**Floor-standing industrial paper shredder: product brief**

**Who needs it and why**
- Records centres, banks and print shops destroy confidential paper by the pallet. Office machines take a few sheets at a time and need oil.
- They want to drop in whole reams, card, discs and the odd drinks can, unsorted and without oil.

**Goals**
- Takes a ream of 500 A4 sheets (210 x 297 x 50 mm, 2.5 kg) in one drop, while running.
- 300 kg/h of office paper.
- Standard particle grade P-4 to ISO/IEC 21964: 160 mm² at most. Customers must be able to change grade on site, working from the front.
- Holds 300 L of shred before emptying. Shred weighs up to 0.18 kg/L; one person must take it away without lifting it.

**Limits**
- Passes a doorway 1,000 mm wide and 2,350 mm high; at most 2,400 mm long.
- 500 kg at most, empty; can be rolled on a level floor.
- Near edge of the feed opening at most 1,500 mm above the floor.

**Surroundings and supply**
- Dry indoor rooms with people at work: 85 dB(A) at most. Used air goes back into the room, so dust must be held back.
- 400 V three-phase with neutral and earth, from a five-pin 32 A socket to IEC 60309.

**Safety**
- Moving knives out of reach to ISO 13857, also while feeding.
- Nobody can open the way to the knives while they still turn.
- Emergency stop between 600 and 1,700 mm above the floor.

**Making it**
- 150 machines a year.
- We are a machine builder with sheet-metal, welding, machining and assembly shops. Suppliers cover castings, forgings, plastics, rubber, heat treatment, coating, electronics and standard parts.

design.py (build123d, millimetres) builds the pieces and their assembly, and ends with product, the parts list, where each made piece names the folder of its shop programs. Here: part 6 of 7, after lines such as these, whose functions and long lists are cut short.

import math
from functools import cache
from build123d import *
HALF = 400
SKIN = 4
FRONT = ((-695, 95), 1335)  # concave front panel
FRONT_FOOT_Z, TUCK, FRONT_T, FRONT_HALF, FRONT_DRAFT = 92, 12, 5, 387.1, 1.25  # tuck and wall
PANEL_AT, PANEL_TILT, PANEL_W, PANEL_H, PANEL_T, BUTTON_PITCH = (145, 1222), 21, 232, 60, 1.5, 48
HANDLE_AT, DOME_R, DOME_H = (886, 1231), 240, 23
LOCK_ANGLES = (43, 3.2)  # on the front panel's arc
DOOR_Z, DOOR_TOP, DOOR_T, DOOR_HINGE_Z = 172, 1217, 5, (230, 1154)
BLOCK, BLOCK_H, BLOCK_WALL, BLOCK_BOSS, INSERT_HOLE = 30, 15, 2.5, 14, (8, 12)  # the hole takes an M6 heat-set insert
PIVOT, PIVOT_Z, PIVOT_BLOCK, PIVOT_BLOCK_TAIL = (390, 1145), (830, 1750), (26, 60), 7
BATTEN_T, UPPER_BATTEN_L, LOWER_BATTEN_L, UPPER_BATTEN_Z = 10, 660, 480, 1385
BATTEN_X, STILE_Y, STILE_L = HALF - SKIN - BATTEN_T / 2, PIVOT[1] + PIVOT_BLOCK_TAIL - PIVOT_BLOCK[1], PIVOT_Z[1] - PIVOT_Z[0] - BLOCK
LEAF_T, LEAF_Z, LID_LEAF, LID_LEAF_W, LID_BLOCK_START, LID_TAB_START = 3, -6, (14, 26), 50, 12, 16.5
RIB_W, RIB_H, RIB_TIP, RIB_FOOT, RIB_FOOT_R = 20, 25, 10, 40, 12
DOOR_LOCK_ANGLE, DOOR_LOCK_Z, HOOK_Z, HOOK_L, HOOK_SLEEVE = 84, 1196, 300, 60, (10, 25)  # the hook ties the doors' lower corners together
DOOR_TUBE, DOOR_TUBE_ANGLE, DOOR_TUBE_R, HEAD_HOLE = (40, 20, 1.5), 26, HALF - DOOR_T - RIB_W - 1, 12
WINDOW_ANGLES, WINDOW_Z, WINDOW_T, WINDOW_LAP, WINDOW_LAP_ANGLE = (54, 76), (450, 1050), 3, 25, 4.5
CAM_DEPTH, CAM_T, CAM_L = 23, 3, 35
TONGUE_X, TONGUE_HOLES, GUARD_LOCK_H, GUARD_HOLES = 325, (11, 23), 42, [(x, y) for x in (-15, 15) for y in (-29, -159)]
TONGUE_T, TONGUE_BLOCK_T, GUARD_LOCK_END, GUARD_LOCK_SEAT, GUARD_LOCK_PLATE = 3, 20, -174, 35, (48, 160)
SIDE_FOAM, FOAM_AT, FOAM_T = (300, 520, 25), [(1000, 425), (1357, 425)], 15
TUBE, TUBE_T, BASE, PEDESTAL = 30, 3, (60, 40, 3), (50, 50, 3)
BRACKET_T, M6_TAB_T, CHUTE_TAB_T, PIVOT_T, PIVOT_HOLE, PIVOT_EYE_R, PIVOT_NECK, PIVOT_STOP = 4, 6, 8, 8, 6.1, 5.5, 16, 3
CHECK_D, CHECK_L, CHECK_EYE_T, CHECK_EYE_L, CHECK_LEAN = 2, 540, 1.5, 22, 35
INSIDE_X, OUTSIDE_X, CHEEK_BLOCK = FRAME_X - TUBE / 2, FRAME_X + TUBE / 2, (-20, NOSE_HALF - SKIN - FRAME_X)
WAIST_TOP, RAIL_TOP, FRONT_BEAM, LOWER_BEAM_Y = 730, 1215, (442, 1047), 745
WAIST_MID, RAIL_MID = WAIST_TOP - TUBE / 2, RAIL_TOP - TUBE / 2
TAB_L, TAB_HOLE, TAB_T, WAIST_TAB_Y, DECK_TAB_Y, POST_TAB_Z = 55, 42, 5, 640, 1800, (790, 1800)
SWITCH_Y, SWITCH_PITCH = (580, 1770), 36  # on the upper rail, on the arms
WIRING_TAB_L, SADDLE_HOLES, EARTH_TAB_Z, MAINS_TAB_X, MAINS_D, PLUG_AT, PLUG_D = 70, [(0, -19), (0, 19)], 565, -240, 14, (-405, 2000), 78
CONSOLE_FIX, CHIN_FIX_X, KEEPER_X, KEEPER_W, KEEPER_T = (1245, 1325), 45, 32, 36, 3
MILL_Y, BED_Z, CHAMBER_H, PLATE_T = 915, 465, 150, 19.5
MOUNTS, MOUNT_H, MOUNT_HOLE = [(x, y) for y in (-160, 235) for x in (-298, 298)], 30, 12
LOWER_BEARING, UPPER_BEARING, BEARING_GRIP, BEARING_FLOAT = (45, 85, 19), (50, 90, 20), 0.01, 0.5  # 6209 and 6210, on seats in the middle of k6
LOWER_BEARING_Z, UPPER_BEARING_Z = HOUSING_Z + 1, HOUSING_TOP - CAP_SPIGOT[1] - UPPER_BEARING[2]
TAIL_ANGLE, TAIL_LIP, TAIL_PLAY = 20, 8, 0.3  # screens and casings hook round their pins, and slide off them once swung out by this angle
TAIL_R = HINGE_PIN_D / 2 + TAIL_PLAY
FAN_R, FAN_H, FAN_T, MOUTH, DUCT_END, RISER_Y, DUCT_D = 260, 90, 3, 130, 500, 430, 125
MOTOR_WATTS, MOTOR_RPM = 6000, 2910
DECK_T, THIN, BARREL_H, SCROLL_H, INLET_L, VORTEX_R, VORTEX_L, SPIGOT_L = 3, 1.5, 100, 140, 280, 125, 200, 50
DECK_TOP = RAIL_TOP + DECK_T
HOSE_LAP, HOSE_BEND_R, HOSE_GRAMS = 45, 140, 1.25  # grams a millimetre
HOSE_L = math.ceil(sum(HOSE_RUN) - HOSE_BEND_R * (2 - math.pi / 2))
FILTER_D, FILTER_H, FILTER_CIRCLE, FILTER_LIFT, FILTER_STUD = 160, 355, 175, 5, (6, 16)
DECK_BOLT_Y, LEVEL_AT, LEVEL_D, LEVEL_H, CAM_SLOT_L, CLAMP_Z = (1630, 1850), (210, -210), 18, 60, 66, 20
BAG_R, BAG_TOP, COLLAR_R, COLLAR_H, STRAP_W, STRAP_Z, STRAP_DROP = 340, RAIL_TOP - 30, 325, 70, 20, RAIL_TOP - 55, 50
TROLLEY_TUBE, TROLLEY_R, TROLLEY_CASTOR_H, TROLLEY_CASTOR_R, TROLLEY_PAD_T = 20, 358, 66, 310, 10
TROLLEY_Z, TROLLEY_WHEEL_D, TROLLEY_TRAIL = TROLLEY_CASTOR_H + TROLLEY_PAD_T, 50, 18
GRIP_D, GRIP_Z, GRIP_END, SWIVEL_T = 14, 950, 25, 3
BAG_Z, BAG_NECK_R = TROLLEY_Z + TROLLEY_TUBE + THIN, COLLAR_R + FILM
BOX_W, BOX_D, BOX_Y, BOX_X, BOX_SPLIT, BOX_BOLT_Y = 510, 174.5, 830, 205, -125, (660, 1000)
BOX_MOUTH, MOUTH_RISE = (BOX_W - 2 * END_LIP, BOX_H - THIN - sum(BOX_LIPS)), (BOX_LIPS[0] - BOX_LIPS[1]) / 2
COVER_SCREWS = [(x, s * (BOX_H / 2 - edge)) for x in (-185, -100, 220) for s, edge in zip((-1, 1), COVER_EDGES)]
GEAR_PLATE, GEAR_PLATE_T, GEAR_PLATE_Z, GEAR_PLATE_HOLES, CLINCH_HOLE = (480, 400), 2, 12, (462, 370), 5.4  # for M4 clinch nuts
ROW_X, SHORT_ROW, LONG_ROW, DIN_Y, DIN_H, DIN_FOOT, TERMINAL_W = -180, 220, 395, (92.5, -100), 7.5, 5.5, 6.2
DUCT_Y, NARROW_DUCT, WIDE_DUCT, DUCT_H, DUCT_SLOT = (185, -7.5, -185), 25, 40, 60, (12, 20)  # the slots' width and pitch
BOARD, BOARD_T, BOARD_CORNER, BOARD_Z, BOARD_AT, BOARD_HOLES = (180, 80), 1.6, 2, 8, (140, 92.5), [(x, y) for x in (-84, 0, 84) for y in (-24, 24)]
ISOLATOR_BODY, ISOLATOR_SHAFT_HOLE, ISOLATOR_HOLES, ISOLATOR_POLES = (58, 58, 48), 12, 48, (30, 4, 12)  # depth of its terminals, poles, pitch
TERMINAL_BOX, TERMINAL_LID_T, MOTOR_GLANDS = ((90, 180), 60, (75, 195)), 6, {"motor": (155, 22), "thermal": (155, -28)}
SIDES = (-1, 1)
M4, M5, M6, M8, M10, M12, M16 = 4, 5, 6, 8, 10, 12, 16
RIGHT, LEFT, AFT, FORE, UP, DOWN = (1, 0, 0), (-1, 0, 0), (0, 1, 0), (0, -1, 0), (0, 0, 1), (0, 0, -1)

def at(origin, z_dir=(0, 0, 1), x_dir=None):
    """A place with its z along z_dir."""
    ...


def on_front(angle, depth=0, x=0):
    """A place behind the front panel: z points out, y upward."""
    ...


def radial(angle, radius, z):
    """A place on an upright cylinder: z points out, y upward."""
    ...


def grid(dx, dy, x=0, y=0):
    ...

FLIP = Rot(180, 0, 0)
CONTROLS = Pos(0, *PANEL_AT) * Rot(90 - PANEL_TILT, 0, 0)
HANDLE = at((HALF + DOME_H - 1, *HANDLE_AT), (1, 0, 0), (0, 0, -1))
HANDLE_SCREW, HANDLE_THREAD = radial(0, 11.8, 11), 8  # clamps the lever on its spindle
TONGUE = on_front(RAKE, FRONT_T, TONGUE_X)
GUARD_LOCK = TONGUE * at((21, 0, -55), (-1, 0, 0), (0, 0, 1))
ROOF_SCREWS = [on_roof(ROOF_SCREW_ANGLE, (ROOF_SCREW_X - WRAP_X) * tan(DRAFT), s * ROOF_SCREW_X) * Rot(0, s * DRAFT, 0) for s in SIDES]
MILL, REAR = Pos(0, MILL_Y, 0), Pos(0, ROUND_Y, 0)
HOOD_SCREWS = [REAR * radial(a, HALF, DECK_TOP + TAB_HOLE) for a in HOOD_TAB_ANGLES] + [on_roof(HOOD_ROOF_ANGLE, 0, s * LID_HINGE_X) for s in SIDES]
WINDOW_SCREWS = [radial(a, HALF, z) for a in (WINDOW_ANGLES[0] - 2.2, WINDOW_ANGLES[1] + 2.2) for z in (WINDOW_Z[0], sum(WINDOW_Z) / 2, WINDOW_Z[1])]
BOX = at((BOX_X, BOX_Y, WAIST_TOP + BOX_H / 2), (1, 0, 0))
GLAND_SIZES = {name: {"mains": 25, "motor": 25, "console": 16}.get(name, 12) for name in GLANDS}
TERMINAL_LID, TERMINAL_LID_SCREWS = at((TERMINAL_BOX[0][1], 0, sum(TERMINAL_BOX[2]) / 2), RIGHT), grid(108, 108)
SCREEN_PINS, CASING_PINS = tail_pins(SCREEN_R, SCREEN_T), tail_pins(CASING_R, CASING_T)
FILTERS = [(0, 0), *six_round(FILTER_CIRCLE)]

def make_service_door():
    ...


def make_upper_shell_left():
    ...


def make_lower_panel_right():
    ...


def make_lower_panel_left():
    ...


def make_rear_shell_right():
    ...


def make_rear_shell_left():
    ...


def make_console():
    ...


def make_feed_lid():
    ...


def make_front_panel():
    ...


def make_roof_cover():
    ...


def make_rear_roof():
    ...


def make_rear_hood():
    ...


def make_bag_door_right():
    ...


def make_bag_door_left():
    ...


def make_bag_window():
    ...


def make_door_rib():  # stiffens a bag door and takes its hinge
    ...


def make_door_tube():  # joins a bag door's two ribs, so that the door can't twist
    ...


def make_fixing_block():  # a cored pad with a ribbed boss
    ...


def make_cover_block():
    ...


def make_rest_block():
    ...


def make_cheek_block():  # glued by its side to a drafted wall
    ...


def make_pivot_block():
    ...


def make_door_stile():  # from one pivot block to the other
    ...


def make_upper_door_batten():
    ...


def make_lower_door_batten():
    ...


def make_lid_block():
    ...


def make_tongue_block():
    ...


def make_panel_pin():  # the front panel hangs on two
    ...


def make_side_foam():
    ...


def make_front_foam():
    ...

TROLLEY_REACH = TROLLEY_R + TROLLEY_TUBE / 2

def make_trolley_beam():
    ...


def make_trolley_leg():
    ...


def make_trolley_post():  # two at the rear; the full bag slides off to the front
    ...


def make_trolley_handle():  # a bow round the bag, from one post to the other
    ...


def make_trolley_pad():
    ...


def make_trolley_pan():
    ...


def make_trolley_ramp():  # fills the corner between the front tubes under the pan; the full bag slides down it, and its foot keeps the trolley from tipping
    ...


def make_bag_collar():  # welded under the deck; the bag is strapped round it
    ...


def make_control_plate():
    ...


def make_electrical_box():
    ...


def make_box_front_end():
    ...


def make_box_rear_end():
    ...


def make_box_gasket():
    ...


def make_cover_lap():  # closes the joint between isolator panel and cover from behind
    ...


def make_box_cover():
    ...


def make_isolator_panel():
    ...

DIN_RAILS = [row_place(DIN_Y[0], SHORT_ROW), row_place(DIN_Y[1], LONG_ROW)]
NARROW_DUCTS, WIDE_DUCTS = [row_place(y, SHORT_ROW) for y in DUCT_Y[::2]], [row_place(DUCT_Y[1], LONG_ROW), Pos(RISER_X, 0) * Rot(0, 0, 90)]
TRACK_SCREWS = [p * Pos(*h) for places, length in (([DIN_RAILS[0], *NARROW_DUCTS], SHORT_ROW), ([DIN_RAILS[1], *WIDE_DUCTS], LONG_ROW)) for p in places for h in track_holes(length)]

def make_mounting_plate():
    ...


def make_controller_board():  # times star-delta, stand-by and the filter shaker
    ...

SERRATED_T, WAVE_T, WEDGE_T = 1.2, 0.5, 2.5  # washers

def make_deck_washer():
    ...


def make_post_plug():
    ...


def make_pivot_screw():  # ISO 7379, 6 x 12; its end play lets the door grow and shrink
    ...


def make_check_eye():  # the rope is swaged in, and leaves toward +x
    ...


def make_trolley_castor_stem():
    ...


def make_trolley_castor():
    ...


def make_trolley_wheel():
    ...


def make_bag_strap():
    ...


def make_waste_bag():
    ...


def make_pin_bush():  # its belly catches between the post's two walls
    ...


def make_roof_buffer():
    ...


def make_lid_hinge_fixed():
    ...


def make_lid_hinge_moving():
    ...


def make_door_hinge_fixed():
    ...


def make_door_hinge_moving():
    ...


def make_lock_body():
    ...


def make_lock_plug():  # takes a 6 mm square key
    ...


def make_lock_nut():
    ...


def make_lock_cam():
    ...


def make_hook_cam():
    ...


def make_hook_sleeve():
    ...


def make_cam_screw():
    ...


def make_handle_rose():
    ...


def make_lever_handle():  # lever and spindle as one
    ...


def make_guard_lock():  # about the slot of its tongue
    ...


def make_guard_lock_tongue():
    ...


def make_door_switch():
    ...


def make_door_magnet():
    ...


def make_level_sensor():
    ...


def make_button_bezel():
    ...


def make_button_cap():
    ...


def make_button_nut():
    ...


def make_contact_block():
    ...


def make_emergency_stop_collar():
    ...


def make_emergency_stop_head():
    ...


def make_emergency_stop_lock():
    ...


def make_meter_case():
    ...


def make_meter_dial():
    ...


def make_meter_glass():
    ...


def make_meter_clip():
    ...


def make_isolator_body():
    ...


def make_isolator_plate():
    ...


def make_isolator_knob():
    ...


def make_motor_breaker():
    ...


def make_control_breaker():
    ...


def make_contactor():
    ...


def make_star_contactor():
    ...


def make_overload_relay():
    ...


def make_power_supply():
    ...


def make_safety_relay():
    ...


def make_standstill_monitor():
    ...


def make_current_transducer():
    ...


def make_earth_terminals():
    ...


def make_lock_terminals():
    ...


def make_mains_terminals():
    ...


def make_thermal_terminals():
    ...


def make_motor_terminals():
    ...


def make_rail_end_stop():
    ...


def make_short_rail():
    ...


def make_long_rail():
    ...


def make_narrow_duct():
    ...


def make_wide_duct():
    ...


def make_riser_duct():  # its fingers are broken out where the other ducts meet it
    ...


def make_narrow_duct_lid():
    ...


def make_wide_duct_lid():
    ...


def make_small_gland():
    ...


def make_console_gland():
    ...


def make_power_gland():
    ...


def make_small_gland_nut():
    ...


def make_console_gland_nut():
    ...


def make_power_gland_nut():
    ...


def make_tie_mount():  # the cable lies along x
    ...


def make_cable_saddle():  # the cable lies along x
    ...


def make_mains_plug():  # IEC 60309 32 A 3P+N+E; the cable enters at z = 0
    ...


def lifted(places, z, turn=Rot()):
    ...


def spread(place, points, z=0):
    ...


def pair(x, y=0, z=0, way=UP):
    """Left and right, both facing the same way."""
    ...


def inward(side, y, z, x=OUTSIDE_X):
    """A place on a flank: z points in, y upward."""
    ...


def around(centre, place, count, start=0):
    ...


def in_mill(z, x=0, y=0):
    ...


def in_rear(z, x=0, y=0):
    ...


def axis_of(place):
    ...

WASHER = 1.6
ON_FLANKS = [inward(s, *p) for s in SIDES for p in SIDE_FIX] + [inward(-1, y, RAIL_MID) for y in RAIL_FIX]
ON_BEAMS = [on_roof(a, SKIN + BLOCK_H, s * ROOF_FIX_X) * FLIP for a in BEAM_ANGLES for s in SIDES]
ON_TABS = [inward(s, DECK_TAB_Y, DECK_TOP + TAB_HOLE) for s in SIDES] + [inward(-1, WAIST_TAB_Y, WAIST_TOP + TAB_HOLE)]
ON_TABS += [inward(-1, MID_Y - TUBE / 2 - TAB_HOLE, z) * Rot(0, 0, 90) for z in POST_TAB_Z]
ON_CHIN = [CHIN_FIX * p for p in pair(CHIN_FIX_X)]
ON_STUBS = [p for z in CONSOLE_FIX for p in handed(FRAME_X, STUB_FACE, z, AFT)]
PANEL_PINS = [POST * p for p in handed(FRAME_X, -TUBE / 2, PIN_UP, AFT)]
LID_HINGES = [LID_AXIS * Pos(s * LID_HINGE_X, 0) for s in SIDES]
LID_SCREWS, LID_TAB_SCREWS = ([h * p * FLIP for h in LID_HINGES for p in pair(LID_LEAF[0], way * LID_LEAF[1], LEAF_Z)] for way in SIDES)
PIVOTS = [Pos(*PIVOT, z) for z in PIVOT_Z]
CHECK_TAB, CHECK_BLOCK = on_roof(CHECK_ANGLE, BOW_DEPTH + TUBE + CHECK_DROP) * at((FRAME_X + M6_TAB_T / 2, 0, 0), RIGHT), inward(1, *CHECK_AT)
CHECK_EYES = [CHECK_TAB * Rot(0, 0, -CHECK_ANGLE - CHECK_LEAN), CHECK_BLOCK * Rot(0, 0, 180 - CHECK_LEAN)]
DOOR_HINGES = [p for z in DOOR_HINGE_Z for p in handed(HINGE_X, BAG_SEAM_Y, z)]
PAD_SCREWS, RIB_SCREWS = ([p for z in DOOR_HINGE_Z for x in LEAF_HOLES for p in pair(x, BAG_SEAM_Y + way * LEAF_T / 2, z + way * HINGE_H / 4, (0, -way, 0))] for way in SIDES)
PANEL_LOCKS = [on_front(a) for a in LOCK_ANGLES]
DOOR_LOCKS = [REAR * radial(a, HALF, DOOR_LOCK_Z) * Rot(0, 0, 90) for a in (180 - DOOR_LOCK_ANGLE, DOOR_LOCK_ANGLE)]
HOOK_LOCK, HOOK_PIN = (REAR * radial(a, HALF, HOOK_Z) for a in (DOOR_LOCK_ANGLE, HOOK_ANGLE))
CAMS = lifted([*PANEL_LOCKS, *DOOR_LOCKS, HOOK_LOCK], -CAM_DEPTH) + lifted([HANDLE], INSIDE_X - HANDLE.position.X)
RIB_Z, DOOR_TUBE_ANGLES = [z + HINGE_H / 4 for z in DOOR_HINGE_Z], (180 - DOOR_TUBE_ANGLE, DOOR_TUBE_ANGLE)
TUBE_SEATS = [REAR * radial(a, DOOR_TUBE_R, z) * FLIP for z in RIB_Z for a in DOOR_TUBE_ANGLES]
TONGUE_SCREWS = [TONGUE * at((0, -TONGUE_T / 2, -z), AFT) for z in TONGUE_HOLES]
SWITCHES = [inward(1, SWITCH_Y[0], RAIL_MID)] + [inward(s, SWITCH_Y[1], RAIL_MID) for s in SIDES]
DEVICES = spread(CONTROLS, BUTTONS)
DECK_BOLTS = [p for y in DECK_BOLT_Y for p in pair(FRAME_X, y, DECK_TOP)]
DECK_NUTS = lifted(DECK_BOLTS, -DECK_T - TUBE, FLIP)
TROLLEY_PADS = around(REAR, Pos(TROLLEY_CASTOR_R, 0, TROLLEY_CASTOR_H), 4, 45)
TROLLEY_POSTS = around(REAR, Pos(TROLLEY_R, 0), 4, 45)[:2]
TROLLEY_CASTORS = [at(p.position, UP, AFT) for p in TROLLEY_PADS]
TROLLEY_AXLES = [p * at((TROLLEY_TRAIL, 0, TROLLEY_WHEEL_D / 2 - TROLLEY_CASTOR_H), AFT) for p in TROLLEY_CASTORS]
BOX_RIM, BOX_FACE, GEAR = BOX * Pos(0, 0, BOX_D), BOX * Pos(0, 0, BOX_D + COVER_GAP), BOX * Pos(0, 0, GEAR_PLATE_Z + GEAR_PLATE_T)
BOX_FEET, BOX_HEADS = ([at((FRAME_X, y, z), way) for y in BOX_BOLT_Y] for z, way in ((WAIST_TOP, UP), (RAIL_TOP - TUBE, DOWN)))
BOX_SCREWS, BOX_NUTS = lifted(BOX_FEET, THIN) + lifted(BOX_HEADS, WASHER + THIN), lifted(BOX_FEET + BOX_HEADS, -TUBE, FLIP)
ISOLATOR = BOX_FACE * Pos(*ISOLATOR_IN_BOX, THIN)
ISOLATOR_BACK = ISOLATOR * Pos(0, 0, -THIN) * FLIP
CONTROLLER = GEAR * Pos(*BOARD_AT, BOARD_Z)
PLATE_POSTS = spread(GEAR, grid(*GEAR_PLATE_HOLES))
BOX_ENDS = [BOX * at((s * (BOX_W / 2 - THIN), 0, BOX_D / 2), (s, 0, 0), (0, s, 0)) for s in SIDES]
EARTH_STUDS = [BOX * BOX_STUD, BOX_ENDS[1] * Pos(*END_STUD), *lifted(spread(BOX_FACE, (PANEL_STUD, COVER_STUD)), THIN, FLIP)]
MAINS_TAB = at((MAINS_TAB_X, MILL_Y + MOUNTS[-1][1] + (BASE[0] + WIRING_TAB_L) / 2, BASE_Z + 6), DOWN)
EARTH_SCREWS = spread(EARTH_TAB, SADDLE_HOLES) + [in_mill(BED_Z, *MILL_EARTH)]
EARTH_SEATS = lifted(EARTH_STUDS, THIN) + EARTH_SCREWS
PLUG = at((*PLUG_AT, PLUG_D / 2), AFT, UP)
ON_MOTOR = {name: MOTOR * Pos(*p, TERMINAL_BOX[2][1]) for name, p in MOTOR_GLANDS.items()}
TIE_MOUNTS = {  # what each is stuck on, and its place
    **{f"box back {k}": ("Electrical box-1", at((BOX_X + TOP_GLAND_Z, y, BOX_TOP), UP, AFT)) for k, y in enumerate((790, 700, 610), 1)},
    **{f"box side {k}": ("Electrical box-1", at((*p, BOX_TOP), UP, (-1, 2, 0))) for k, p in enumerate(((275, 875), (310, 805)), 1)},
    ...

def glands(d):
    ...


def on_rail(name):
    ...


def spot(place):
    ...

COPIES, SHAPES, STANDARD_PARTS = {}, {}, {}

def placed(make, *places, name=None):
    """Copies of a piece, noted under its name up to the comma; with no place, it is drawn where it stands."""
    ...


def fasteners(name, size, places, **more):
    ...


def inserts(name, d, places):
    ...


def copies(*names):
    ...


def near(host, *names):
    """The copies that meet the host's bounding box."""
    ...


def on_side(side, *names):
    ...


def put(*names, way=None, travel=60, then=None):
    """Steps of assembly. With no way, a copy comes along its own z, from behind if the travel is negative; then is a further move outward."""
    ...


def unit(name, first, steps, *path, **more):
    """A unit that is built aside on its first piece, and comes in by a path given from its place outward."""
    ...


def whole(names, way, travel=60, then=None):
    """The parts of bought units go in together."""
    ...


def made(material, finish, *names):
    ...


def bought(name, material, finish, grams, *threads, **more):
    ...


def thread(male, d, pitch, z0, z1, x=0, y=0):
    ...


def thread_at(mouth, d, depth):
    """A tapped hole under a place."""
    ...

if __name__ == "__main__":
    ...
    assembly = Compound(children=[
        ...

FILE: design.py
        *placed(make_bag_collar, in_rear(RAIL_TOP - COLLAR_H)),  # Bag collar
        *placed(make_level_sensor, in_rear(DECK_TOP, *LEVEL_AT)),  # Level sensor
        *placed(make_deck_washer, *DECK_BOLTS, *DECK_NUTS),  # Deck washer
        *fasteners("Deck screw", "ISO4762 M6x45", lifted(DECK_BOLTS, SERRATED_T)),  # Deck screw
        *fasteners("Deck nut", "ISO7040 M6", lifted(DECK_NUTS, SERRATED_T)),  # Deck nut
        *placed(make_trolley_beam, REAR * radial(45, -TROLLEY_REACH, TROLLEY_Z + TROLLEY_TUBE / 2)),  # Trolley beam
        *placed(make_trolley_leg, *around(REAR, radial(135, TROLLEY_TUBE / 2, TROLLEY_Z + TROLLEY_TUBE / 2), 2)),  # Trolley leg
        *placed(make_trolley_post, *lifted(TROLLEY_POSTS, TROLLEY_Z + TROLLEY_TUBE)),  # Trolley post
        *placed(make_post_plug, *lifted(TROLLEY_POSTS, GRIP_Z + GRIP_END)),  # Post plug
        *placed(make_trolley_handle, in_rear(GRIP_Z) * Rot(0, 0, 45)),  # Trolley handle
        *placed(make_trolley_pad, *TROLLEY_PADS),  # Trolley pad
        *placed(make_trolley_pan, in_rear(BAG_Z - THIN)),  # Trolley pan
        *placed(make_trolley_ramp, REAR),  # Trolley ramp
        *placed(make_trolley_castor_stem, *TROLLEY_CASTORS),  # Trolley castor stem
        *placed(make_trolley_castor, *TROLLEY_CASTORS),  # Trolley castor
        *placed(make_trolley_wheel, *TROLLEY_AXLES),  # Trolley wheel
        *placed(make_waste_bag, in_rear(BAG_Z)),  # Waste bag
        *placed(make_bag_strap, in_rear(STRAP_Z) * Rot(0, 0, 90)),  # Bag strap

        *placed(make_console),  # Console
        *placed(make_feed_lid),  # Feed lid
        *placed(make_front_panel),  # Front panel
        *placed(make_service_door),  # Service door
        *placed(make_upper_shell_left),  # Upper shell left
        *placed(make_lower_panel_left),  # Lower panel left
        *placed(make_lower_panel_right),  # Lower panel right
        *placed(make_rear_shell_left),  # Rear shell left
        *placed(make_rear_shell_right),  # Rear shell right
        *placed(make_roof_cover),  # Roof cover
        *placed(make_rear_roof),  # Rear roof
        *placed(make_rear_hood),  # Rear hood
        *placed(make_bag_door_left, REAR),  # Bag door left
        *placed(make_bag_door_right, REAR),  # Bag door right
        *placed(make_fixing_block, *ON_FLANKS, *ON_BEAMS[4:], *ON_TABS, *ON_CHIN, CHECK_BLOCK),  # Fixing block
        *placed(make_cover_block, *ON_BEAMS[:4]),  # Cover block
        *placed(make_cheek_block, *ON_STUBS, *PANEL_PINS),  # Cheek block
        *placed(make_rest_block, *[on_front(a, FRONT_T + BLOCK_H, KEEPER_X) * FLIP for a in LOCK_ANGLES], inward(1, HANDLE_AT[0] - 150, RAIL_MID)),  # Rest block
        *inserts("Block insert", M6, ON_FLANKS + ON_BEAMS + ON_TABS + ON_CHIN + ON_STUBS + [CHECK_BLOCK]),  # Block insert
        *fasteners("Shell screw", "ISO4762 M6x40", lifted(ON_FLANKS, TUBE)),  # Shell screw
        *fasteners("Beam screw", "ISO4762 M6x40", lifted(ON_BEAMS, TUBE)),  # Beam screw
        *fasteners("Tab screw", "ISO4762 M6x12", lifted(ON_TABS, TAB_T)),  # Tab screw
        *fasteners("Console screw", "ISO4762 M6x40", lifted(ON_STUBS, TUBE)),  # Console screw
        *fasteners("Chin screw", "ISO4762 M6x12", lifted(ON_CHIN, BRACKET_T)),  # Chin screw
        *fasteners("Hood washer", "ISO7089 M6", HOOD_SCREWS),  # Hood washer
        *fasteners("Hood screw", "ISO7380 M6x12", lifted(HOOD_SCREWS, WASHER), finish="zinc steel"),  # Hood screw
        *placed(make_roof_buffer, *lifted(ROOF_SCREWS, -SKIN)),  # Roof buffer
        *fasteners("Roof screw", "ISO7380 M6x12", ROOF_SCREWS, finish="zinc steel"),  # Roof screw
        *placed(make_side_foam, *[inward(s, *p, HALF - SKIN) for s in SIDES for p in FOAM_AT]),  # Side foam
        *placed(make_front_foam, at((0, *FRONT[0]), RIGHT)),  # Front foam
        *placed(make_lid_block, *LID_HINGES),  # Lid block
        *placed(make_lid_hinge_fixed, *LID_HINGES),  # Lid hinge fixed
        *placed(make_lid_hinge_moving, *LID_HINGES),  # Lid hinge moving
        *inserts("Lid insert", M5, LID_SCREWS),  # Lid insert
        *fasteners("Lid screw", "ISO7380 M5x12", lifted(LID_SCREWS, LEAF_T)),  # Lid screw
        *fasteners("Lid tab screw", "ISO7380 M5x8", lifted(LID_TAB_SCREWS, LEAF_T)),  # Lid tab screw
        *placed(make_pivot_block, *lifted(PIVOTS, WASHER)),  # Pivot block
        *placed(make_door_stile, Pos(BATTEN_X, STILE_Y + BLOCK / 2, PIVOT_Z[0] + WASHER + BLOCK)),  # Door stile
        *placed(make_upper_door_batten, at((BATTEN_X, STILE_Y, UPPER_BATTEN_Z), FORE)),  # Upper door batten
        *placed(make_lower_door_batten, at((BATTEN_X, STILE_Y, PIVOT_Z[0] + WASHER + BLOCK / 2), FORE)),  # Lower door batten
        *inserts("Pivot insert", M5, lifted(PIVOTS, WASHER, FLIP)),  # Pivot insert
        *fasteners("Pivot washer", "ISO7089 M6", PIVOTS),  # Pivot washer
        *placed(make_pivot_screw, *lifted(PIVOTS, WASHER, FLIP)),  # Pivot screw
        *placed(make_check_eye, *CHECK_EYES),  # Check eye
        *fasteners("Check screw", "ISO7380 M6x8", lifted(CHECK_EYES, CHECK_EYE_T)),  # Check screw
        *placed(make_handle_rose, HANDLE),  # Handle rose
        *placed(make_lever_handle, HANDLE),  # Lever handle
        *fasteners("Handle screw", "ISO4762 M4x6", [HANDLE * HANDLE_SCREW], finish="stainless steel"),  # Handle screw
        *placed(make_lock_body, *PANEL_LOCKS, *DOOR_LOCKS, HOOK_LOCK),  # Lock body
        *placed(make_lock_plug, *PANEL_LOCKS, *DOOR_LOCKS, HOOK_LOCK),  # Lock plug
        *placed(make_lock_nut, *lifted(PANEL_LOCKS, -FRONT_T, FLIP), *lifted([*DOOR_LOCKS, HOOK_LOCK], -DOOR_T - 0.1, FLIP), *lifted([HANDLE], -SKIN, FLIP)),  # Lock nut
        *placed(make_lock_cam, *CAMS[:4], CAMS[5]),  # Lock cam
        *placed(make_hook_cam, CAMS[4]),  # Hook cam
        *placed(make_hook_sleeve, *lifted([HOOK_PIN], -DOOR_T, FLIP)),  # Hook sleeve
        *fasteners("Hook screw", "ISO7380 M6x40", [HOOK_PIN], finish="zinc steel"),  # Hook screw
        *fasteners("Hook nut", "ISO7040 M6", lifted([HOOK_PIN], -DOOR_T - HOOK_SLEEVE[1], FLIP)),  # Hook nut
        *placed(make_cam_screw, *lifted(CAMS, -CAM_T, FLIP)),  # Cam screw
        *placed(make_panel_pin, *PANEL_PINS),  # Panel pin
        *inserts("Pin insert", M6, PANEL_PINS),  # Pin insert
        *placed(make_pin_bush, *PANEL_PINS),  # Pin bush
        *placed(make_tongue_block, TONGUE),  # Tongue block
        *placed(make_guard_lock_tongue, TONGUE),  # Guard lock tongue
        *inserts("Tongue insert", M4, TONGUE_SCREWS),  # Tongue insert
        *fasteners("Tongue screw", "ISO7380 M4x10", lifted(TONGUE_SCREWS, TONGUE_T)),  # Tongue screw

        *placed(make_door_rib, *[in_rear(z) * Rot(0, turn, 0) for z in RIB_Z for turn in (180, 0)]),  # Door rib
        *placed(make_door_tube, *[REAR * Rot(0, 0, a - 90) * Pos(0, DOOR_TUBE_R - DOOR_TUBE[1] / 2, RIB_Z[0] - RIB_H / 2) for a in DOOR_TUBE_ANGLES]),  # Door tube
        *inserts("Tube insert", M6, TUBE_SEATS),  # Tube insert
        *fasteners("Tube screw, thread lock", "ISO7380 M6x12", lifted(TUBE_SEATS, DOOR_TUBE[2])),  # Tube screw, thread lock
        *fasteners("Door buffer", "FOOT 20x8", [REAR * radial(a, HALF - DOOR_T - RIB_W, RIB_Z[0]) for a in (135, 45)]),  # Door buffer
        *placed(make_door_hinge_fixed, *DOOR_HINGES),  # Door hinge fixed
        *placed(make_door_hinge_moving, *DOOR_HINGES),  # Door hinge moving
        *inserts("Rib insert", M5, RIB_SCREWS),  # Rib insert
        *fasteners("Rib screw", "ISO7380 M5x12", lifted(RIB_SCREWS, LEAF_T)),  # Rib screw
        *fasteners("Pad screw", "ISO7380 M5x12", lifted(PAD_SCREWS, LEAF_T)),  # Pad screw
        *placed(make_bag_window, REAR),  # Bag window
        *fasteners("Window screw", "ISO7380 M5x16", [REAR * p for p in WINDOW_SCREWS], finish="zinc steel"),  # Window screw
        *fasteners("Window nut", "ISO7040 M5", lifted([REAR * p for p in WINDOW_SCREWS], -DOOR_T - WINDOW_T, FLIP)),  # Window nut

        *placed(make_control_plate, CONTROLS),  # Control plate
        *placed(make_emergency_stop_collar, DEVICES[0]),  # Emergency stop collar
        *placed(make_emergency_stop_head, DEVICES[0]),  # Emergency stop head
        *placed(make_emergency_stop_lock, DEVICES[0]),  # Emergency stop lock
        *placed(make_button_bezel, DEVICES[1], name="Lamp bezel"),  # Lamp bezel
        *placed(make_button_cap, DEVICES[1] * Pos(0, 0, -1), name="Lamp lens"),  # Lamp lens
        *placed(make_button_bezel, *DEVICES[2:]),  # Button bezel
        *placed(make_button_cap, DEVICES[2] * Pos(0, 0, -1), name="Start button"),  # Start button
        *placed(make_button_cap, DEVICES[3] * Pos(0, 0, -1), name="Stop button"),  # Stop button
        *placed(make_button_nut, *lifted(DEVICES, -PANEL_T - SKIN, FLIP)),  # Button nut
        *placed(make_contact_block, *lifted(DEVICES, -PANEL_T - SKIN, FLIP)),  # Contact block
        *placed(make_meter_case, CONTROLS),  # Meter case
        *placed(make_meter_dial, CONTROLS),  # Meter dial
        *placed(make_meter_glass, CONTROLS),  # Meter glass
        *placed(make_meter_clip, *lifted([CONTROLS], -PANEL_T - SKIN, FLIP)),  # Meter clip
        *placed(make_guard_lock, GUARD_LOCK),  # Guard lock
        *fasteners("Guard lock screw", "ISO4762 M5x40", spread(GUARD_LOCK, GUARD_HOLES, GUARD_LOCK_SEAT)),  # Guard lock screw
        *placed(make_door_switch, *lifted(SWITCHES, 0, FLIP)),  # Door switch
        *fasteners("Switch screw", "ISO4762 M4x35", [p * q for p in SWITCHES for q in pair(SWITCH_PITCH / 2, 0, TUBE)]),  # Switch screw
        *placed(make_door_magnet, *lifted(SWITCHES[:1], -BLOCK_H), *lifted(SWITCHES[1:], OUTSIDE_X + DOOR_T - HALF)),  # Door magnet
        *placed(make_electrical_box, BOX),  # Electrical box
        *placed(make_box_front_end, BOX_ENDS[0]),  # Box front end
        *placed(make_box_rear_end, BOX_ENDS[1]),  # Box rear end
        *fasteners("Box washer", "ISO7089 M6", BOX_HEADS + BOX_SCREWS + BOX_NUTS),  # Box washer
        *fasteners("Box screw", "ISO4762 M6x45", lifted(BOX_SCREWS, WASHER)),  # Box screw
        *fasteners("Box nut", "ISO7040 M6", lifted(BOX_NUTS, WASHER)),  # Box nut
        *placed(make_box_cover, BOX_FACE),  # Box cover
        *placed(make_isolator_panel, BOX_FACE),  # Isolator panel
        *placed(make_cover_lap, BOX_FACE * Pos(BOX_SPLIT, MOUTH_RISE) * FLIP),  # Cover lap
        *placed(make_box_gasket, BOX_RIM),  # Box gasket
        *fasteners("Cover standoff", "STANDOFF M5x4", spread(BOX_RIM, COVER_SCREWS, -THIN)),  # Cover standoff
        *fasteners("Cover screw", "ISO7380 M5x6", spread(BOX_FACE, COVER_SCREWS, THIN)),  # Cover screw
        *placed(make_isolator_body, ISOLATOR_BACK),  # Isolator body
        *placed(make_isolator_plate, ISOLATOR),  # Isolator plate
        *placed(make_isolator_knob, ISOLATOR),  # Isolator knob
        *fasteners("Isolator screw", "ISO7380 M4x14", spread(ISOLATOR, grid(ISOLATOR_HOLES, ISOLATOR_HOLES), 3)),  # Isolator screw
        *placed(make_mounting_plate, GEAR * Pos(0, 0, -GEAR_PLATE_T)),  # Mounting plate
        *fasteners("Plate standoff", "STANDOFF M5x12", lifted(PLATE_POSTS, -GEAR_PLATE_Z - GEAR_PLATE_T)),  # Plate standoff
        *fasteners("Plate screw", "ISO7380 M5x10", PLATE_POSTS),  # Plate screw
        *placed(make_short_rail, GEAR * DIN_RAILS[0]),  # Short rail
        *placed(make_long_rail, GEAR * DIN_RAILS[1]),  # Long rail
        *placed(make_narrow_duct, *[GEAR * p for p in NARROW_DUCTS]),  # Narrow duct
        *placed(make_wide_duct, GEAR * WIDE_DUCTS[0]),  # Wide duct
        *placed(make_riser_duct, GEAR * WIDE_DUCTS[1]),  # Riser duct
        *placed(make_narrow_duct_lid, *lifted([GEAR * p for p in NARROW_DUCTS], DUCT_H)),  # Narrow duct lid
        *placed(make_wide_duct_lid, *lifted([GEAR * p for p in WIDE_DUCTS], DUCT_H)),  # Wide duct lid
        *fasteners("Rail nut", "CLINCH M4", lifted([GEAR * p for p in TRACK_SCREWS], -GEAR_PLATE_T, FLIP)),  # Rail nut
        *fasteners("Rail screw", "ISO7380 M4x6", lifted([GEAR * p for p in TRACK_SCREWS], 1)),  # Rail screw
        *placed(make_motor_breaker, *on_rail("Motor breaker")),  # Motor breaker
        *placed(make_control_breaker, *on_rail("Control breaker")),  # Control breaker
        *placed(make_power_supply, *on_rail("Power supply")),  # Power supply
        *placed(make_safety_relay, *on_rail("Safety relay")),  # Safety relay
        *placed(make_standstill_monitor, *on_rail("Standstill monitor")),  # Standstill monitor
        *placed(make_current_transducer, *on_rail("Current transducer")),  # Current transducer
        *placed(make_contactor, *on_rail("Contactor")),  # Contactor
        *placed(make_star_contactor, *on_rail("Star contactor")),  # Star contactor
        *placed(make_overload_relay, *on_rail("Overload relay")),  # Overload relay
        *placed(make_earth_terminals, *on_rail("Earth terminals")),  # Earth terminals
        *placed(make_lock_terminals, *on_rail("Lock terminals")),  # Lock terminals
        *placed(make_mains_terminals, *on_rail("Mains terminals")),  # Mains terminals
        *placed(make_thermal_terminals, *on_rail("Thermal terminals")),  # Thermal terminals
        *placed(make_motor_terminals, *on_rail("Motor terminals")),  # Motor terminals
        *placed(make_rail_end_stop, *on_rail("Rail end stop")),  # Rail end stop
        *placed(make_controller_board, CONTROLLER),  # Controller board
        *fasteners("Board standoff", "STANDOFF M3x10", spread(CONTROLLER, BOARD_HOLES, -BOARD_Z - GEAR_PLATE_T)),  # Board standoff
        *fasteners("Board screw", "ISO4762 M3x8", spread(CONTROLLER, BOARD_HOLES, BOARD_T)),  # Board screw
        *placed(make_small_gland, *glands(12), ON_MOTOR["thermal"]),  # Small gland
        *placed(make_console_gland, *glands(16)),  # Console gland
        *placed(make_power_gland, *glands(25), ON_MOTOR["motor"]),  # Power gland
        *placed(make_small_gland_nut, *lifted(glands(12), -THIN, FLIP)),  # Small gland nut
        *placed(make_console_gland_nut, *lifted(glands(16), -THIN, FLIP)),  # Console gland nut
        *placed(make_power_gland_nut, *lifted(glands(25), -THIN, FLIP)),  # Power gland nut
        *fasteners("Earth stud", "STUD M6x12", EARTH_STUDS),  # Earth stud
        *fasteners("Earth washer", "ISO7089 M6", EARTH_SEATS),  # Earth washer
        *placed(make_deck_washer, *lifted(EARTH_SEATS, WASHER), name="Earth lock washer"),  # Earth lock washer
        *fasteners("Earth nut", "ISO4032 M6", lifted(EARTH_STUDS, THIN + WASHER + SERRATED_T)),  # Earth nut
        *fasteners("Earth screw", "ISO4762 M6x10", lifted(EARTH_SCREWS, WASHER + SERRATED_T)),  # Earth screw
        *placed(make_tie_mount, *[place for _, place in TIE_MOUNTS.values()]),  # Tie mount
        *placed(make_cable_saddle, MAINS_TAB),  # Cable saddle
        *fasteners("Saddle screw", "ISO7380 M6x8", spread(MAINS_TAB, SADDLE_HOLES, 2)),  # Saddle screw
        *placed(make_mains_plug, PLUG),  # Mains plug
    ])

    SHELL, FRAME_PAINT, MILL_PAINT, ZINC, BLACK, GREY = "#d2d4d6 plastic", "dark grey paint", "grey paint", "zinc steel", "black plastic", "grey plastic"
    MOTOR_NAME = "three-phase motor IEC 132S 6 kW 400 V delta 11.5 A 2910 rpm with thermal switch"
    CASTOR_NAME, TROLLEY_CASTOR_NAME = "swivel castor, top plate 80 x 70, 65 x 25 solid nylon, 250 kg", "stem castor M8 with total brake and locking patch, 50 x 18 conductive rubber, 40 kg"
    MOUNT_NAME = "rubber buffer mount 50 x 30 M10, stud 28 mm and tapped hole"
    BRAKE_CASTOR_NAME = "swivel castor with total brake, pedal on the plate, top plate 80 x 70, 65 x 25 solid nylon, 250 kg"
    LOWER_NAME, UPPER_NAME = "sealed deep groove ball bearing 6209-2RS, 45 x 85 x 19", "sealed deep groove ball bearing 6210-2RS, 50 x 90 x 20"
    LID_HINGE_NAME, DOOR_HINGE_NAME = "torque hinge 50 x 68, 2 N m, for M5", "lift-off hinge 54 with inside leaves, for M5"
    LOCK_NAME, HANDLE_NAME = "quarter-turn lock 16 with 6 mm square", "quarter-turn lever handle 16"
    STOP_NAME, BUTTON_NAME = "emergency stop button 22 mm, 36 mm head, key release", "industrial push button 22 mm, momentary, lit 24 V"
    LAMP_NAME, METER_NAME, KNOB_NAME = "signal lamp 22 mm, amber, 24 V", "moving-coil load meter 48 x 48, 4 to 20 mA on a 24 V loop", "padlockable rotary handle 64 x 64 with detent"
    PANEL_WAY, CONTROLS_WAY = axis_of(TONGUE), axis_of(CONTROLS)
    HANDS, BARREL = {-1: "left", 1: "right"}, thread(True, 22, 1.5, -1, -11)
    DECK_MOUNTS = [mount for mount, (host, _) in zip(COPIES["Tie mount"], TIE_MOUNTS.values()) if host == "Separator deck-1"]
    TORQUE = round(MOTOR_WATTS / (MOTOR_RPM * math.pi / 30), 1)
    DOOR_FRAME = ["Door stile", "Upper door batten", "Lower door batten"]
    BEARINGS = [(LOWER_BEARING, LOWER_BEARING_Z), (UPPER_BEARING, UPPER_BEARING_Z)]
    DOOR_FITTINGS = ["Door rib", "Door buffer", "Rib insert", "Rib screw", "Door hinge moving", "Door tube", "Tube insert", "Tube screw"]
    CAM_NAMES = copies(*COPIES["Lock cam"][:4], "Hook cam", "Lock cam-5")
    UNLOCKED, CASING_TURNS = {"hook lock": 90, "left lock": 90, "right lock": 90}, 15 * 360
    CHECK_MOUNT = [COPIES["Fixing block"][-1], COPIES["Block insert"][-1]]
    SWITCHGEAR = ["Motor breaker", "Control breaker", "Contactor", "Star contactor", "Overload relay", "Power supply", "Safety relay", "Standstill monitor", "Current transducer",
                  "Earth terminals", "Lock terminals", "Mains terminals", "Thermal terminals", "Motor terminals", "Rail end stop"]
    MOTOR_THREADS = [*[thread(False, GLAND_SIZES[name], 1.5, TERMINAL_BOX[2][1], TERMINAL_BOX[2][1] - 10, *p) for name, p in MOTOR_GLANDS.items()],
                     *[thread_at(p, M5, 12) for p in spread(TERMINAL_LID, TERMINAL_LID_SCREWS)]]

    def lock_steps(k, place):
        return whole([f"Lock body-{k}", f"Lock plug-{k}"], axis_of(place)) + put(f"Lock nut-{k}")

    def cam_steps(k, travel, then):
        return put(CAM_NAMES[k - 1], travel=-travel, then=then) + put(f"Cam screw-{k}", travel=12, then=then)

    def hooked_unit(s, name, lining, pins, aside):
        """A half shell that comes from the front (in the finished machine it is led round the drum), slides its tail behind the pin, and swings shut."""
        swing = {"at": spot(in_mill(BED_Z, *pins[s > 0])), "axis": [0, 0, s], "angle": TAIL_ANGLE}
        return unit(f"{HANDS[s]} {name.lower()}", *on_side(s, f"{name} half"), put(*on_side(s, lining), way=(s, 0, 0), travel=170),
                    (0, -TAIL_LIP - TAIL_R - 1, 0), (s * aside, 0, 0), (s * (190 - aside), -100, 0), (0, -500, 0), turn=swing)

    def chamber_steps(s):
        clamp = put(*on_side(s, "Screen clamp", "Screen washer", "Screen screw"))
        return hooked_unit(s, "Screen", "Screen rim", SCREEN_PINS, 40) + clamp + hooked_unit(s, "Casing", "Casing foam", CASING_PINS, 12)

    def filter_unit(k):
        """Comes in from the rear, under the roof beam and between the rack's rods."""
        return unit(f"filter {k + 1}", f"Filter bag-{k + 1}", put(f"Hose clamp-{k + 3}", way=DOWN), (0, 0, SPIGOT_L), (-FILTERS[k][0] / 2, 20, 0), (0, 600, 0))

    def shell_unit(name, way_out, *steps, blocks=()):
        blocks = near(name + "-1", "Fixing block", "Cover block", *blocks)
        inserts = [insert for block in blocks for insert in near(block, "Block insert")]
        return unit(name.lower(), name, [*put(*blocks, *inserts, *near(name + "-1", "Side foam")), *steps], way_out)

    def bag_door_unit(s):
        k = 3 + (s > 0)
        steps = put(*on_side(s, "Door rib"), way=(-s, -1, 0)) + put(*on_side(s, "Rib insert", "Tube insert"), f"Door magnet-{k - 1}")
        steps += put(*on_side(s, "Door buffer"), travel=-20) + put(*on_side(s, "Door tube"), way=(-s, 0, 0)) + put(*on_side(s, "Tube screw"))
        for fixed, moving in zip(on_side(s, "Door hinge fixed"), on_side(s, "Door hinge moving")):
            steps += whole([fixed, moving], FORE)
        steps += put(*on_side(s, "Rib screw")) + lock_steps(k, DOOR_LOCKS[s > 0])
        if s > 0:
            steps += put("Bag window", way=(-1, -2, 0)) + put("Window screw", "Window nut") + lock_steps(5, HOOK_LOCK)
        inside = put(*on_side(s, "Pad screw"), travel=20, then=(-s * 45, 0, 0)) + cam_steps(k, CAM_T, (0, 0, -100))
        return unit(f"{HANDS[s]} bag door", f"Bag door {HANDS[s]}", steps, (s * 400, 400, 0)) + inside

    product = {
        "name": "Industrial turbine paper shredder",
        "yearly": 150,
        "pieces": {
            **made("mild steel S235", FRAME_PAINT, "Base rail", "Base beam", "Castor pad", "Pedestal", "Pedestal cap", "Torque stop", "Front post", "Mid post", "Rear post", "Console post",
                   "Waist rail", "Upper rail", "Link rail", "Deck arm", "Roof bow", "Roof beam", "Cross beam", "Shell tab", "Chute tab", "Hood bracket", "Lid hinge tab",
                   "Door hinge pad", "Pivot bracket", "Check tab", "Guard lock plate", "Nose bracket", "Upper keeper", "Lower keeper", "Wiring tab",
                   "Separator deck", "Hood tab", "Trolley stop", "Trolley beam", "Trolley leg", "Trolley post", "Trolley pad", "Door tube",
                   "Trolley handle", "Trolley ramp", "Rack rod", "Filter rack"),
            **made("steel DC01", FRAME_PAINT, "Separator barrel", "Separator floor", "Separator wall", "Separator cheek", "Separator inlet", "Separator lid", "Vortex tube",
                   "Dust hopper", "Filter plate", "Spigot", "Trolley pan", "Bag collar"),
            **made("mild steel S235", MILL_PAINT, "Bottom plate", "Top plate", "Casing half", "Fan floor", "Fan wall", "Fan cheek", "Fan ramp", "Fan duct top",
                   "Fan cover", "Fan door", "Tie spacer", "Motor plate", "Chute foot", "Throat flange", "Chute divider", "Curtain bar"),
            **made("steel DC01", MILL_PAINT, "Chute floor", "Chute roof", "Chute side", "Chute guide", "Curtain strip", "Belt guard", "Shaft shroud", "Electrical box",
                   "Box front end", "Box rear end", "Fan funnel", "Chute hatch", "Hatch filler"),
            **made("structural steel S355", "steel", "Rotor shaft", "Upper spider", "Lower spider", "Rotor arm", "Turbine hub", "Turbine disc", "Turbine vane", "Bearing housing",
                   "Bearing cap", "Flinger", "Bearing spacer", "Screen half", "Screen rim", "Hub sleeve"),
            **made("wear steel 450 HB", MILL_PAINT, "Inlet plate", "Inlet cover"),
            **made("steel C45", "blackened steel", "Knife post", "Screen post", "Knife clamp bar", "Screen clamp", "Motor post", "Casing pin"),
            "Screen pin": {"folder": "casing_pin", "material": "steel C45", "finish": "blackened steel"},
            **made("tool steel D2", "steel", "Rotor knife", "Breaker knife", "Breaker anvil", "Bed knife"),
            **made("stainless steel 304", "stainless steel", "Panel pin"),
            **made("galvanised steel DX51D", ZINC, "Mounting plate"),
            **made("steel DC01", "#5a3834 paint", "Isolator panel", "Cover lap", "Box cover"),
            **made("aluminium 5052-H32", "#b5a8ac paint", "Control plate"),
            **made("ABS", SHELL, "Console", "Feed lid", "Front panel", "Service door", "Upper shell left", "Lower panel left", "Lower panel right", "Rear shell left",
                   "Rear shell right", "Roof cover", "Rear roof", "Rear hood", "Bag door left", "Bag door right", "Door rib", "Fixing block", "Cover block", "Cheek block",
                   "Rest block", "Lid block", "Pivot block", "Tongue block", *DOOR_FRAME),
            **made("ABS", "#222326 plastic", "Feed tray"),
            **made("PC", "clear", "Bag window"),
            **made("foam", "dark grey foam", "Side foam", "Front foam", "Casing foam", "Chute side foam", "Chute slope foam",
                   "Inlet gasket", "Fan gasket", "Box gasket"),
            **made("rubber NR", "black rubber", "Curtain", "Fan door seal"),
            **made("FR4", "green plastic", "Controller board"),
            **STANDARD_PARTS,
            "Castor plate": bought(CASTOR_NAME, ZINC, ZINC, 210),
            "Castor fork": bought(CASTOR_NAME, ZINC, "#5c5f64 paint", 200),
            "Castor wheel": bought(CASTOR_NAME, "nylon", "#26282c plastic", 110),
            "Brake castor plate": bought(BRAKE_CASTOR_NAME, ZINC, ZINC, 250),
            "Brake castor fork": bought(BRAKE_CASTOR_NAME, ZINC, "#5c5f64 paint", 200),
            "Brake castor wheel": bought(BRAKE_CASTOR_NAME, "nylon", "#26282c plastic", 110),
            "Base plug": bought("ribbed tube end plug 60 x 40 x 3", "LDPE", BLACK, 11),
            "Tube plug": bought("ribbed tube end plug 30 x 30 x 3", "LDPE", BLACK, 4),
            "Post plug": bought("ribbed tube end plug 20 x 20 x 1.5", "LDPE", BLACK, 2),
            "Trolley castor stem": bought(TROLLEY_CASTOR_NAME, ZINC, ZINC, 30, thread(True, 8, 1.25, 0, 9)),
            "Trolley castor": bought(TROLLEY_CASTOR_NAME, ZINC, ZINC, 85),
            "Trolley wheel": bought(TROLLEY_CASTOR_NAME, "nylon", "#26282c plastic", 40),
            "Mount foot": bought(MOUNT_NAME, ZINC, ZINC, 55, thread(True, 10, 1.5, 0, -28)),
            "Mount rubber": bought(MOUNT_NAME, "rubber NR", "black rubber", 55),
            "Mount top": bought(MOUNT_NAME, ZINC, ZINC, 42, thread(False, 10, 1.5, MOUNT_H, MOUNT_H - 9)),
            "Motor housing": bought(MOTOR_NAME, "aluminium", "#3c5a82 paint", 36200, *MOTOR_THREADS),
            "Terminal lid": bought("terminal box cover with gasket, frame 132", "aluminium", "#3c5a82 paint", 230),
            "Motor cowl": bought(MOTOR_NAME, "steel", "#3c5a82 paint", 1300),
            "Motor shaft": bought(MOTOR_NAME, "steel", "steel", 4400),
            "Motor pulley": bought("V-pulley for taper bush 2012, SPA 140 x 2", "cast iron", "blackened steel", 2000),
            "Rotor pulley": bought("V-pulley for taper bush 2012, SPA 180 x 2", "cast iron", "blackened steel", 3100),
            "Motor bush": bought("taper bush 2012 with screws, bore 38", "cast iron", "steel", 560),
            "Rotor bush": bought("taper bush 2012 with screws, bore 40", "cast iron", "steel", 530),
            "Belt": bought("banded V-belt 2/SPA 1320", "rubber CR", "black rubber", 360),
            "Key": bought("parallel key DIN 6885 A 12 x 8 x 28", "steel", "steel", 19),
            "Shaft circlip": bought("shaft circlip DIN 471 40 x 1.75, groove 37.5 x 1.85", "spring steel", "blackened steel", 6),
            "Bearing circlip": bought("shaft circlip DIN 471 45 x 1.75, groove 42.5 x 1.85", "spring steel", "blackened steel", 7.5),
            **{f"{name} washer": bought(f"serrated lock washer DIN 6798 A M{d}, external teeth", "spring steel", ZINC, grams)
               for name, d, grams in (("Terminal lid", 5, 0.3), ("Deck", 6, 0.4), ("Earth lock", 6, 0.4), ("Chute", 8, 0.8))},
            **{f"{name} washer": bought("wedge lock washer pair DIN 25201 M8, 8.7 x 13.5 x 2.5", "steel", ZINC, 1.5) for name in ("Castor", "Screen", "Casing")},
            "Foot washer": bought("wedge lock washer pair DIN 25201 M10, 10.7 x 21 x 2.5", "steel", ZINC, 4.4),
            "Lower bearing outer": bought(LOWER_NAME, "bearing steel", "steel", 320),
            "Lower bearing inner": bought(LOWER_NAME, "bearing steel", "steel", 105),
            "Upper bearing outer": bought(UPPER_NAME, "bearing steel", "steel", 345),
            "Upper bearing inner": bought(UPPER_NAME, "bearing steel", "steel", 120),
            "Grease nipple": bought("flush grease nipple M6, DIN 3405 A", ZINC, ZINC, 2, thread(True, 6, 1, 0, -6.5)),
            "Anvil shim": bought("pack of slotted machinery shims 50 x 50, slot 13, leaves of 0.05 to 0.5, 1 in all", "stainless steel", "stainless steel", 16),
            "Hose": bought(f"antistatic spiral hose {DUCT_D} x {HOSE_L:,}", "TPU", "grey rubber", round(HOSE_GRAMS * HOSE_L)),
            "Hose clamp": bought("worm-drive hose clip 120 to 140", "stainless steel", "stainless steel", 45),
            "Filter bag": bought("pleated antistatic polyester filter bag 160 x 355, 0.8 m2, with cuff, cap and stud M6", "felt", "white cloth", 450,
                                 thread(True, FILTER_STUD[0], 1, FILTER_H, FILTER_H + FILTER_STUD[1])),
            "Filter shaker": bought("enclosed vibrator 24 V DC 14 W, 100 N, with lead", "aluminium", "#c86a1e paint", 700),
            "Waste bag": bought("antistatic waste bag 400 L", "LDPE", "clear", 250, flexible=True),
            "Bag strap": bought("quick-release band clip 650", "stainless steel", "stainless steel", 290, flexible=True),
            "Lid buffer": bought("rubber buffer 24 x 50 with stud M6", "rubber NR", "black rubber", 28, thread(True, 6, 1, 0, -14)),
            "Pin bush": bought("rubber snap socket 10.3 x 16 x 30 with a bead of 9.7, for holes of 14", "rubber EPDM", "black rubber", 4),
            "Roof buffer": bought("rubber buffer 20 x 15, tapped M6", "rubber NR", "black rubber", 9, thread(False, 6, 1, 0, -9)),
            "Lid hinge fixed": bought(LID_HINGE_NAME, "zinc", "black paint", 45),
            "Lid hinge moving": bought(LID_HINGE_NAME, "zinc", "black paint", 40),
            "Door hinge fixed": bought(DOOR_HINGE_NAME, "steel", "black paint", 48),
            "Door hinge moving": bought(DOOR_HINGE_NAME, "steel", "black paint", 39),
            "Pivot screw": bought("shoulder screw ISO 7379 6 x 12, M5, with nylon locking patch", "steel", "blackened steel", 6, thread(True, 5, 0.8, 0, -9.5)),
            "Check eye": bought(f"swaged eye M6 of a wire rope lanyard, rope {CHECK_D} mm and {CHECK_L} long", "stainless steel", "stainless steel", 3),
            "Handle rose": bought(HANDLE_NAME, "zinc", "#1c1a1c paint", 35, thread(True, 16, 1, 0, -18)),
            "Lever handle": bought(HANDLE_NAME, "zinc", "#1c1a1c paint", 190, thread(False, 4, 0.7, INSIDE_X - HANDLE.position.X - CAM_T, INSIDE_X - HANDLE.position.X + 8),
                                   thread_at(HANDLE_SCREW, M4, HANDLE_THREAD)),
            "Lock body": bought(LOCK_NAME, "zinc", "chrome", 20, thread(True, 16, 1, 0, -18)),
            "Lock plug": bought(LOCK_NAME, "zinc", "chrome", 14, thread(False, 4, 0.7, -CAM_DEPTH - CAM_T, 8 - CAM_DEPTH)),
            "Lock nut": bought("panel nut M16 x 1", ZINC, ZINC, 4, thread(False, 16, 1, 0, 4)),
            "Lock cam": bought("flat cam 35 with 7 mm square", ZINC, ZINC, 16),
            "Hook cam": bought("hook cam 60 with 7 mm square", ZINC, ZINC, 48),
            "Hook sleeve": bought("spacer sleeve 6.2 x 10 x 25", ZINC, ZINC, 9),
            "Cam screw": bought("flanged socket screw M4 x 8 with nylon locking patch", ZINC, ZINC, 2, thread(True, 4, 0.7, 0, -8)),
            "Guard lock": bought("safety door switch with guard locking 1300 N, 24 V, 2 NC", "nylon", "red plastic", 500),
            "Guard lock tongue": bought("straight actuator tongue 58 x 16", "stainless steel", "stainless steel", 21),
            "Door switch": bought("coded magnetic safety switch 24 V, 2 NC", "nylon", "red plastic", 25, *[thread(False, 4, 0.7, 0, 8, s * SWITCH_PITCH / 2) for s in SIDES]),
            "Door magnet": bought("coded magnet 40 x 16", "nylon", "red plastic", 10),
            "Level sensor": bought("diffuse photoelectric sensor M18, 24 V", "brass", "chrome", 60, thread(True, 18, 1, 0, -6)),
            "Emergency stop collar": bought(STOP_NAME, "zinc", "chrome", 45, BARREL),
            "Emergency stop head": bought(STOP_NAME, "nylon", "#c8202c plastic", 16),
            "Emergency stop lock": bought(STOP_NAME, "brass", "chrome", 14),
            "Button bezel": bought(BUTTON_NAME, "nylon", BLACK, 7, BARREL),
            "Start button": bought(BUTTON_NAME, "PC", "#129a5c plastic", 3),
            "Stop button": bought(BUTTON_NAME, "PC", "#c8202c plastic", 3),
            "Lamp bezel": bought(LAMP_NAME, "nylon", BLACK, 7, BARREL),
            "Lamp lens": bought(LAMP_NAME, "PC", "#c87a28 plastic", 3),
            "Button nut": bought("ring nut M22 x 1.5", "nylon", GREY, 2, thread(False, 22, 1.5, 0, 5)),
            "Contact block": bought("clip-on holder with contact blocks for 22 mm devices", "nylon", BLACK, 35),
            "Meter case": bought(METER_NAME, "PC", BLACK, 85),
            "Meter dial": bought(METER_NAME, "aluminium", "white paint", 4),
            "Meter glass": bought(METER_NAME, "PC", "clear", 1),
            "Meter clip": bought("panel clip 48 x 48", "nylon", BLACK, 6),
            "Isolator body": bought("load-break switch 32 A 400 V, 4-pole", "nylon", GREY, 190, *[thread(False, 4, 0.7, 0, 12, *p) for p in grid(ISOLATOR_HOLES, ISOLATOR_HOLES)]),
            "Isolator plate": bought(KNOB_NAME, "nylon", BLACK, 25),
            "Isolator knob": bought(KNOB_NAME, "nylon", BLACK, 45),
            "Short rail": bought(f"DIN rail 35 x 7.5 x {SHORT_ROW}", ZINC, ZINC, 77),
            "Long rail": bought(f"DIN rail 35 x 7.5 x {LONG_ROW}", ZINC, ZINC, 138),
            "Narrow duct": bought(f"slotted wiring duct {NARROW_DUCT} x {DUCT_H} x {SHORT_ROW}", "PVC", GREY, 40),
            "Wide duct": bought(f"slotted wiring duct {WIDE_DUCT} x {DUCT_H} x {LONG_ROW}", "PVC", GREY, 80),
            "Riser duct": bought(f"slotted wiring duct {WIDE_DUCT} x {DUCT_H} x {LONG_ROW} with break-out fingers", "PVC", GREY, 75),
            "Narrow duct lid": bought(f"snap-on duct cover {NARROW_DUCT} x {SHORT_ROW}", "PVC", GREY, 12),
            "Wide duct lid": bought(f"snap-on duct cover {WIDE_DUCT} x {LONG_ROW}", "PVC", GREY, 30),
            "Motor breaker": bought("circuit breaker 3-pole D20 400 V", "nylon", "white plastic", 360),
            "Control breaker": bought("circuit breaker 1-pole and neutral C4 230 V", "nylon", "white plastic", 220),
            "Contactor": bought("motor contactor 25 A 400 V with two break contacts, coil 24 V DC", "nylon", GREY, 530),
            "Star contactor": bought("motor contactor 25 A 400 V with two break contacts and star link, coil 24 V DC", "nylon", GREY, 545),
            "Overload relay": bought("thermal overload relay 5.5 to 8 A on rail base", "nylon", GREY, 220),
            "Power supply": bought("rail power supply 24 V 2.5 A 60 W", "PC", GREY, 330),
            "Safety relay": bought("two-channel safety relay 24 V DC with three make safety contacts, a break signal contact and monitored reset, 22.5 wide", "nylon", "yellow plastic", 200),
            "Standstill monitor": bought("two-channel safety standstill monitor for 400 V motors, by residual voltage, 24 V DC, 22.5 wide", "nylon", "yellow plastic", 220),
            "Current transducer": bought("rail current transducer 20 A, 4 to 20 mA", "nylon", GREY, 140),
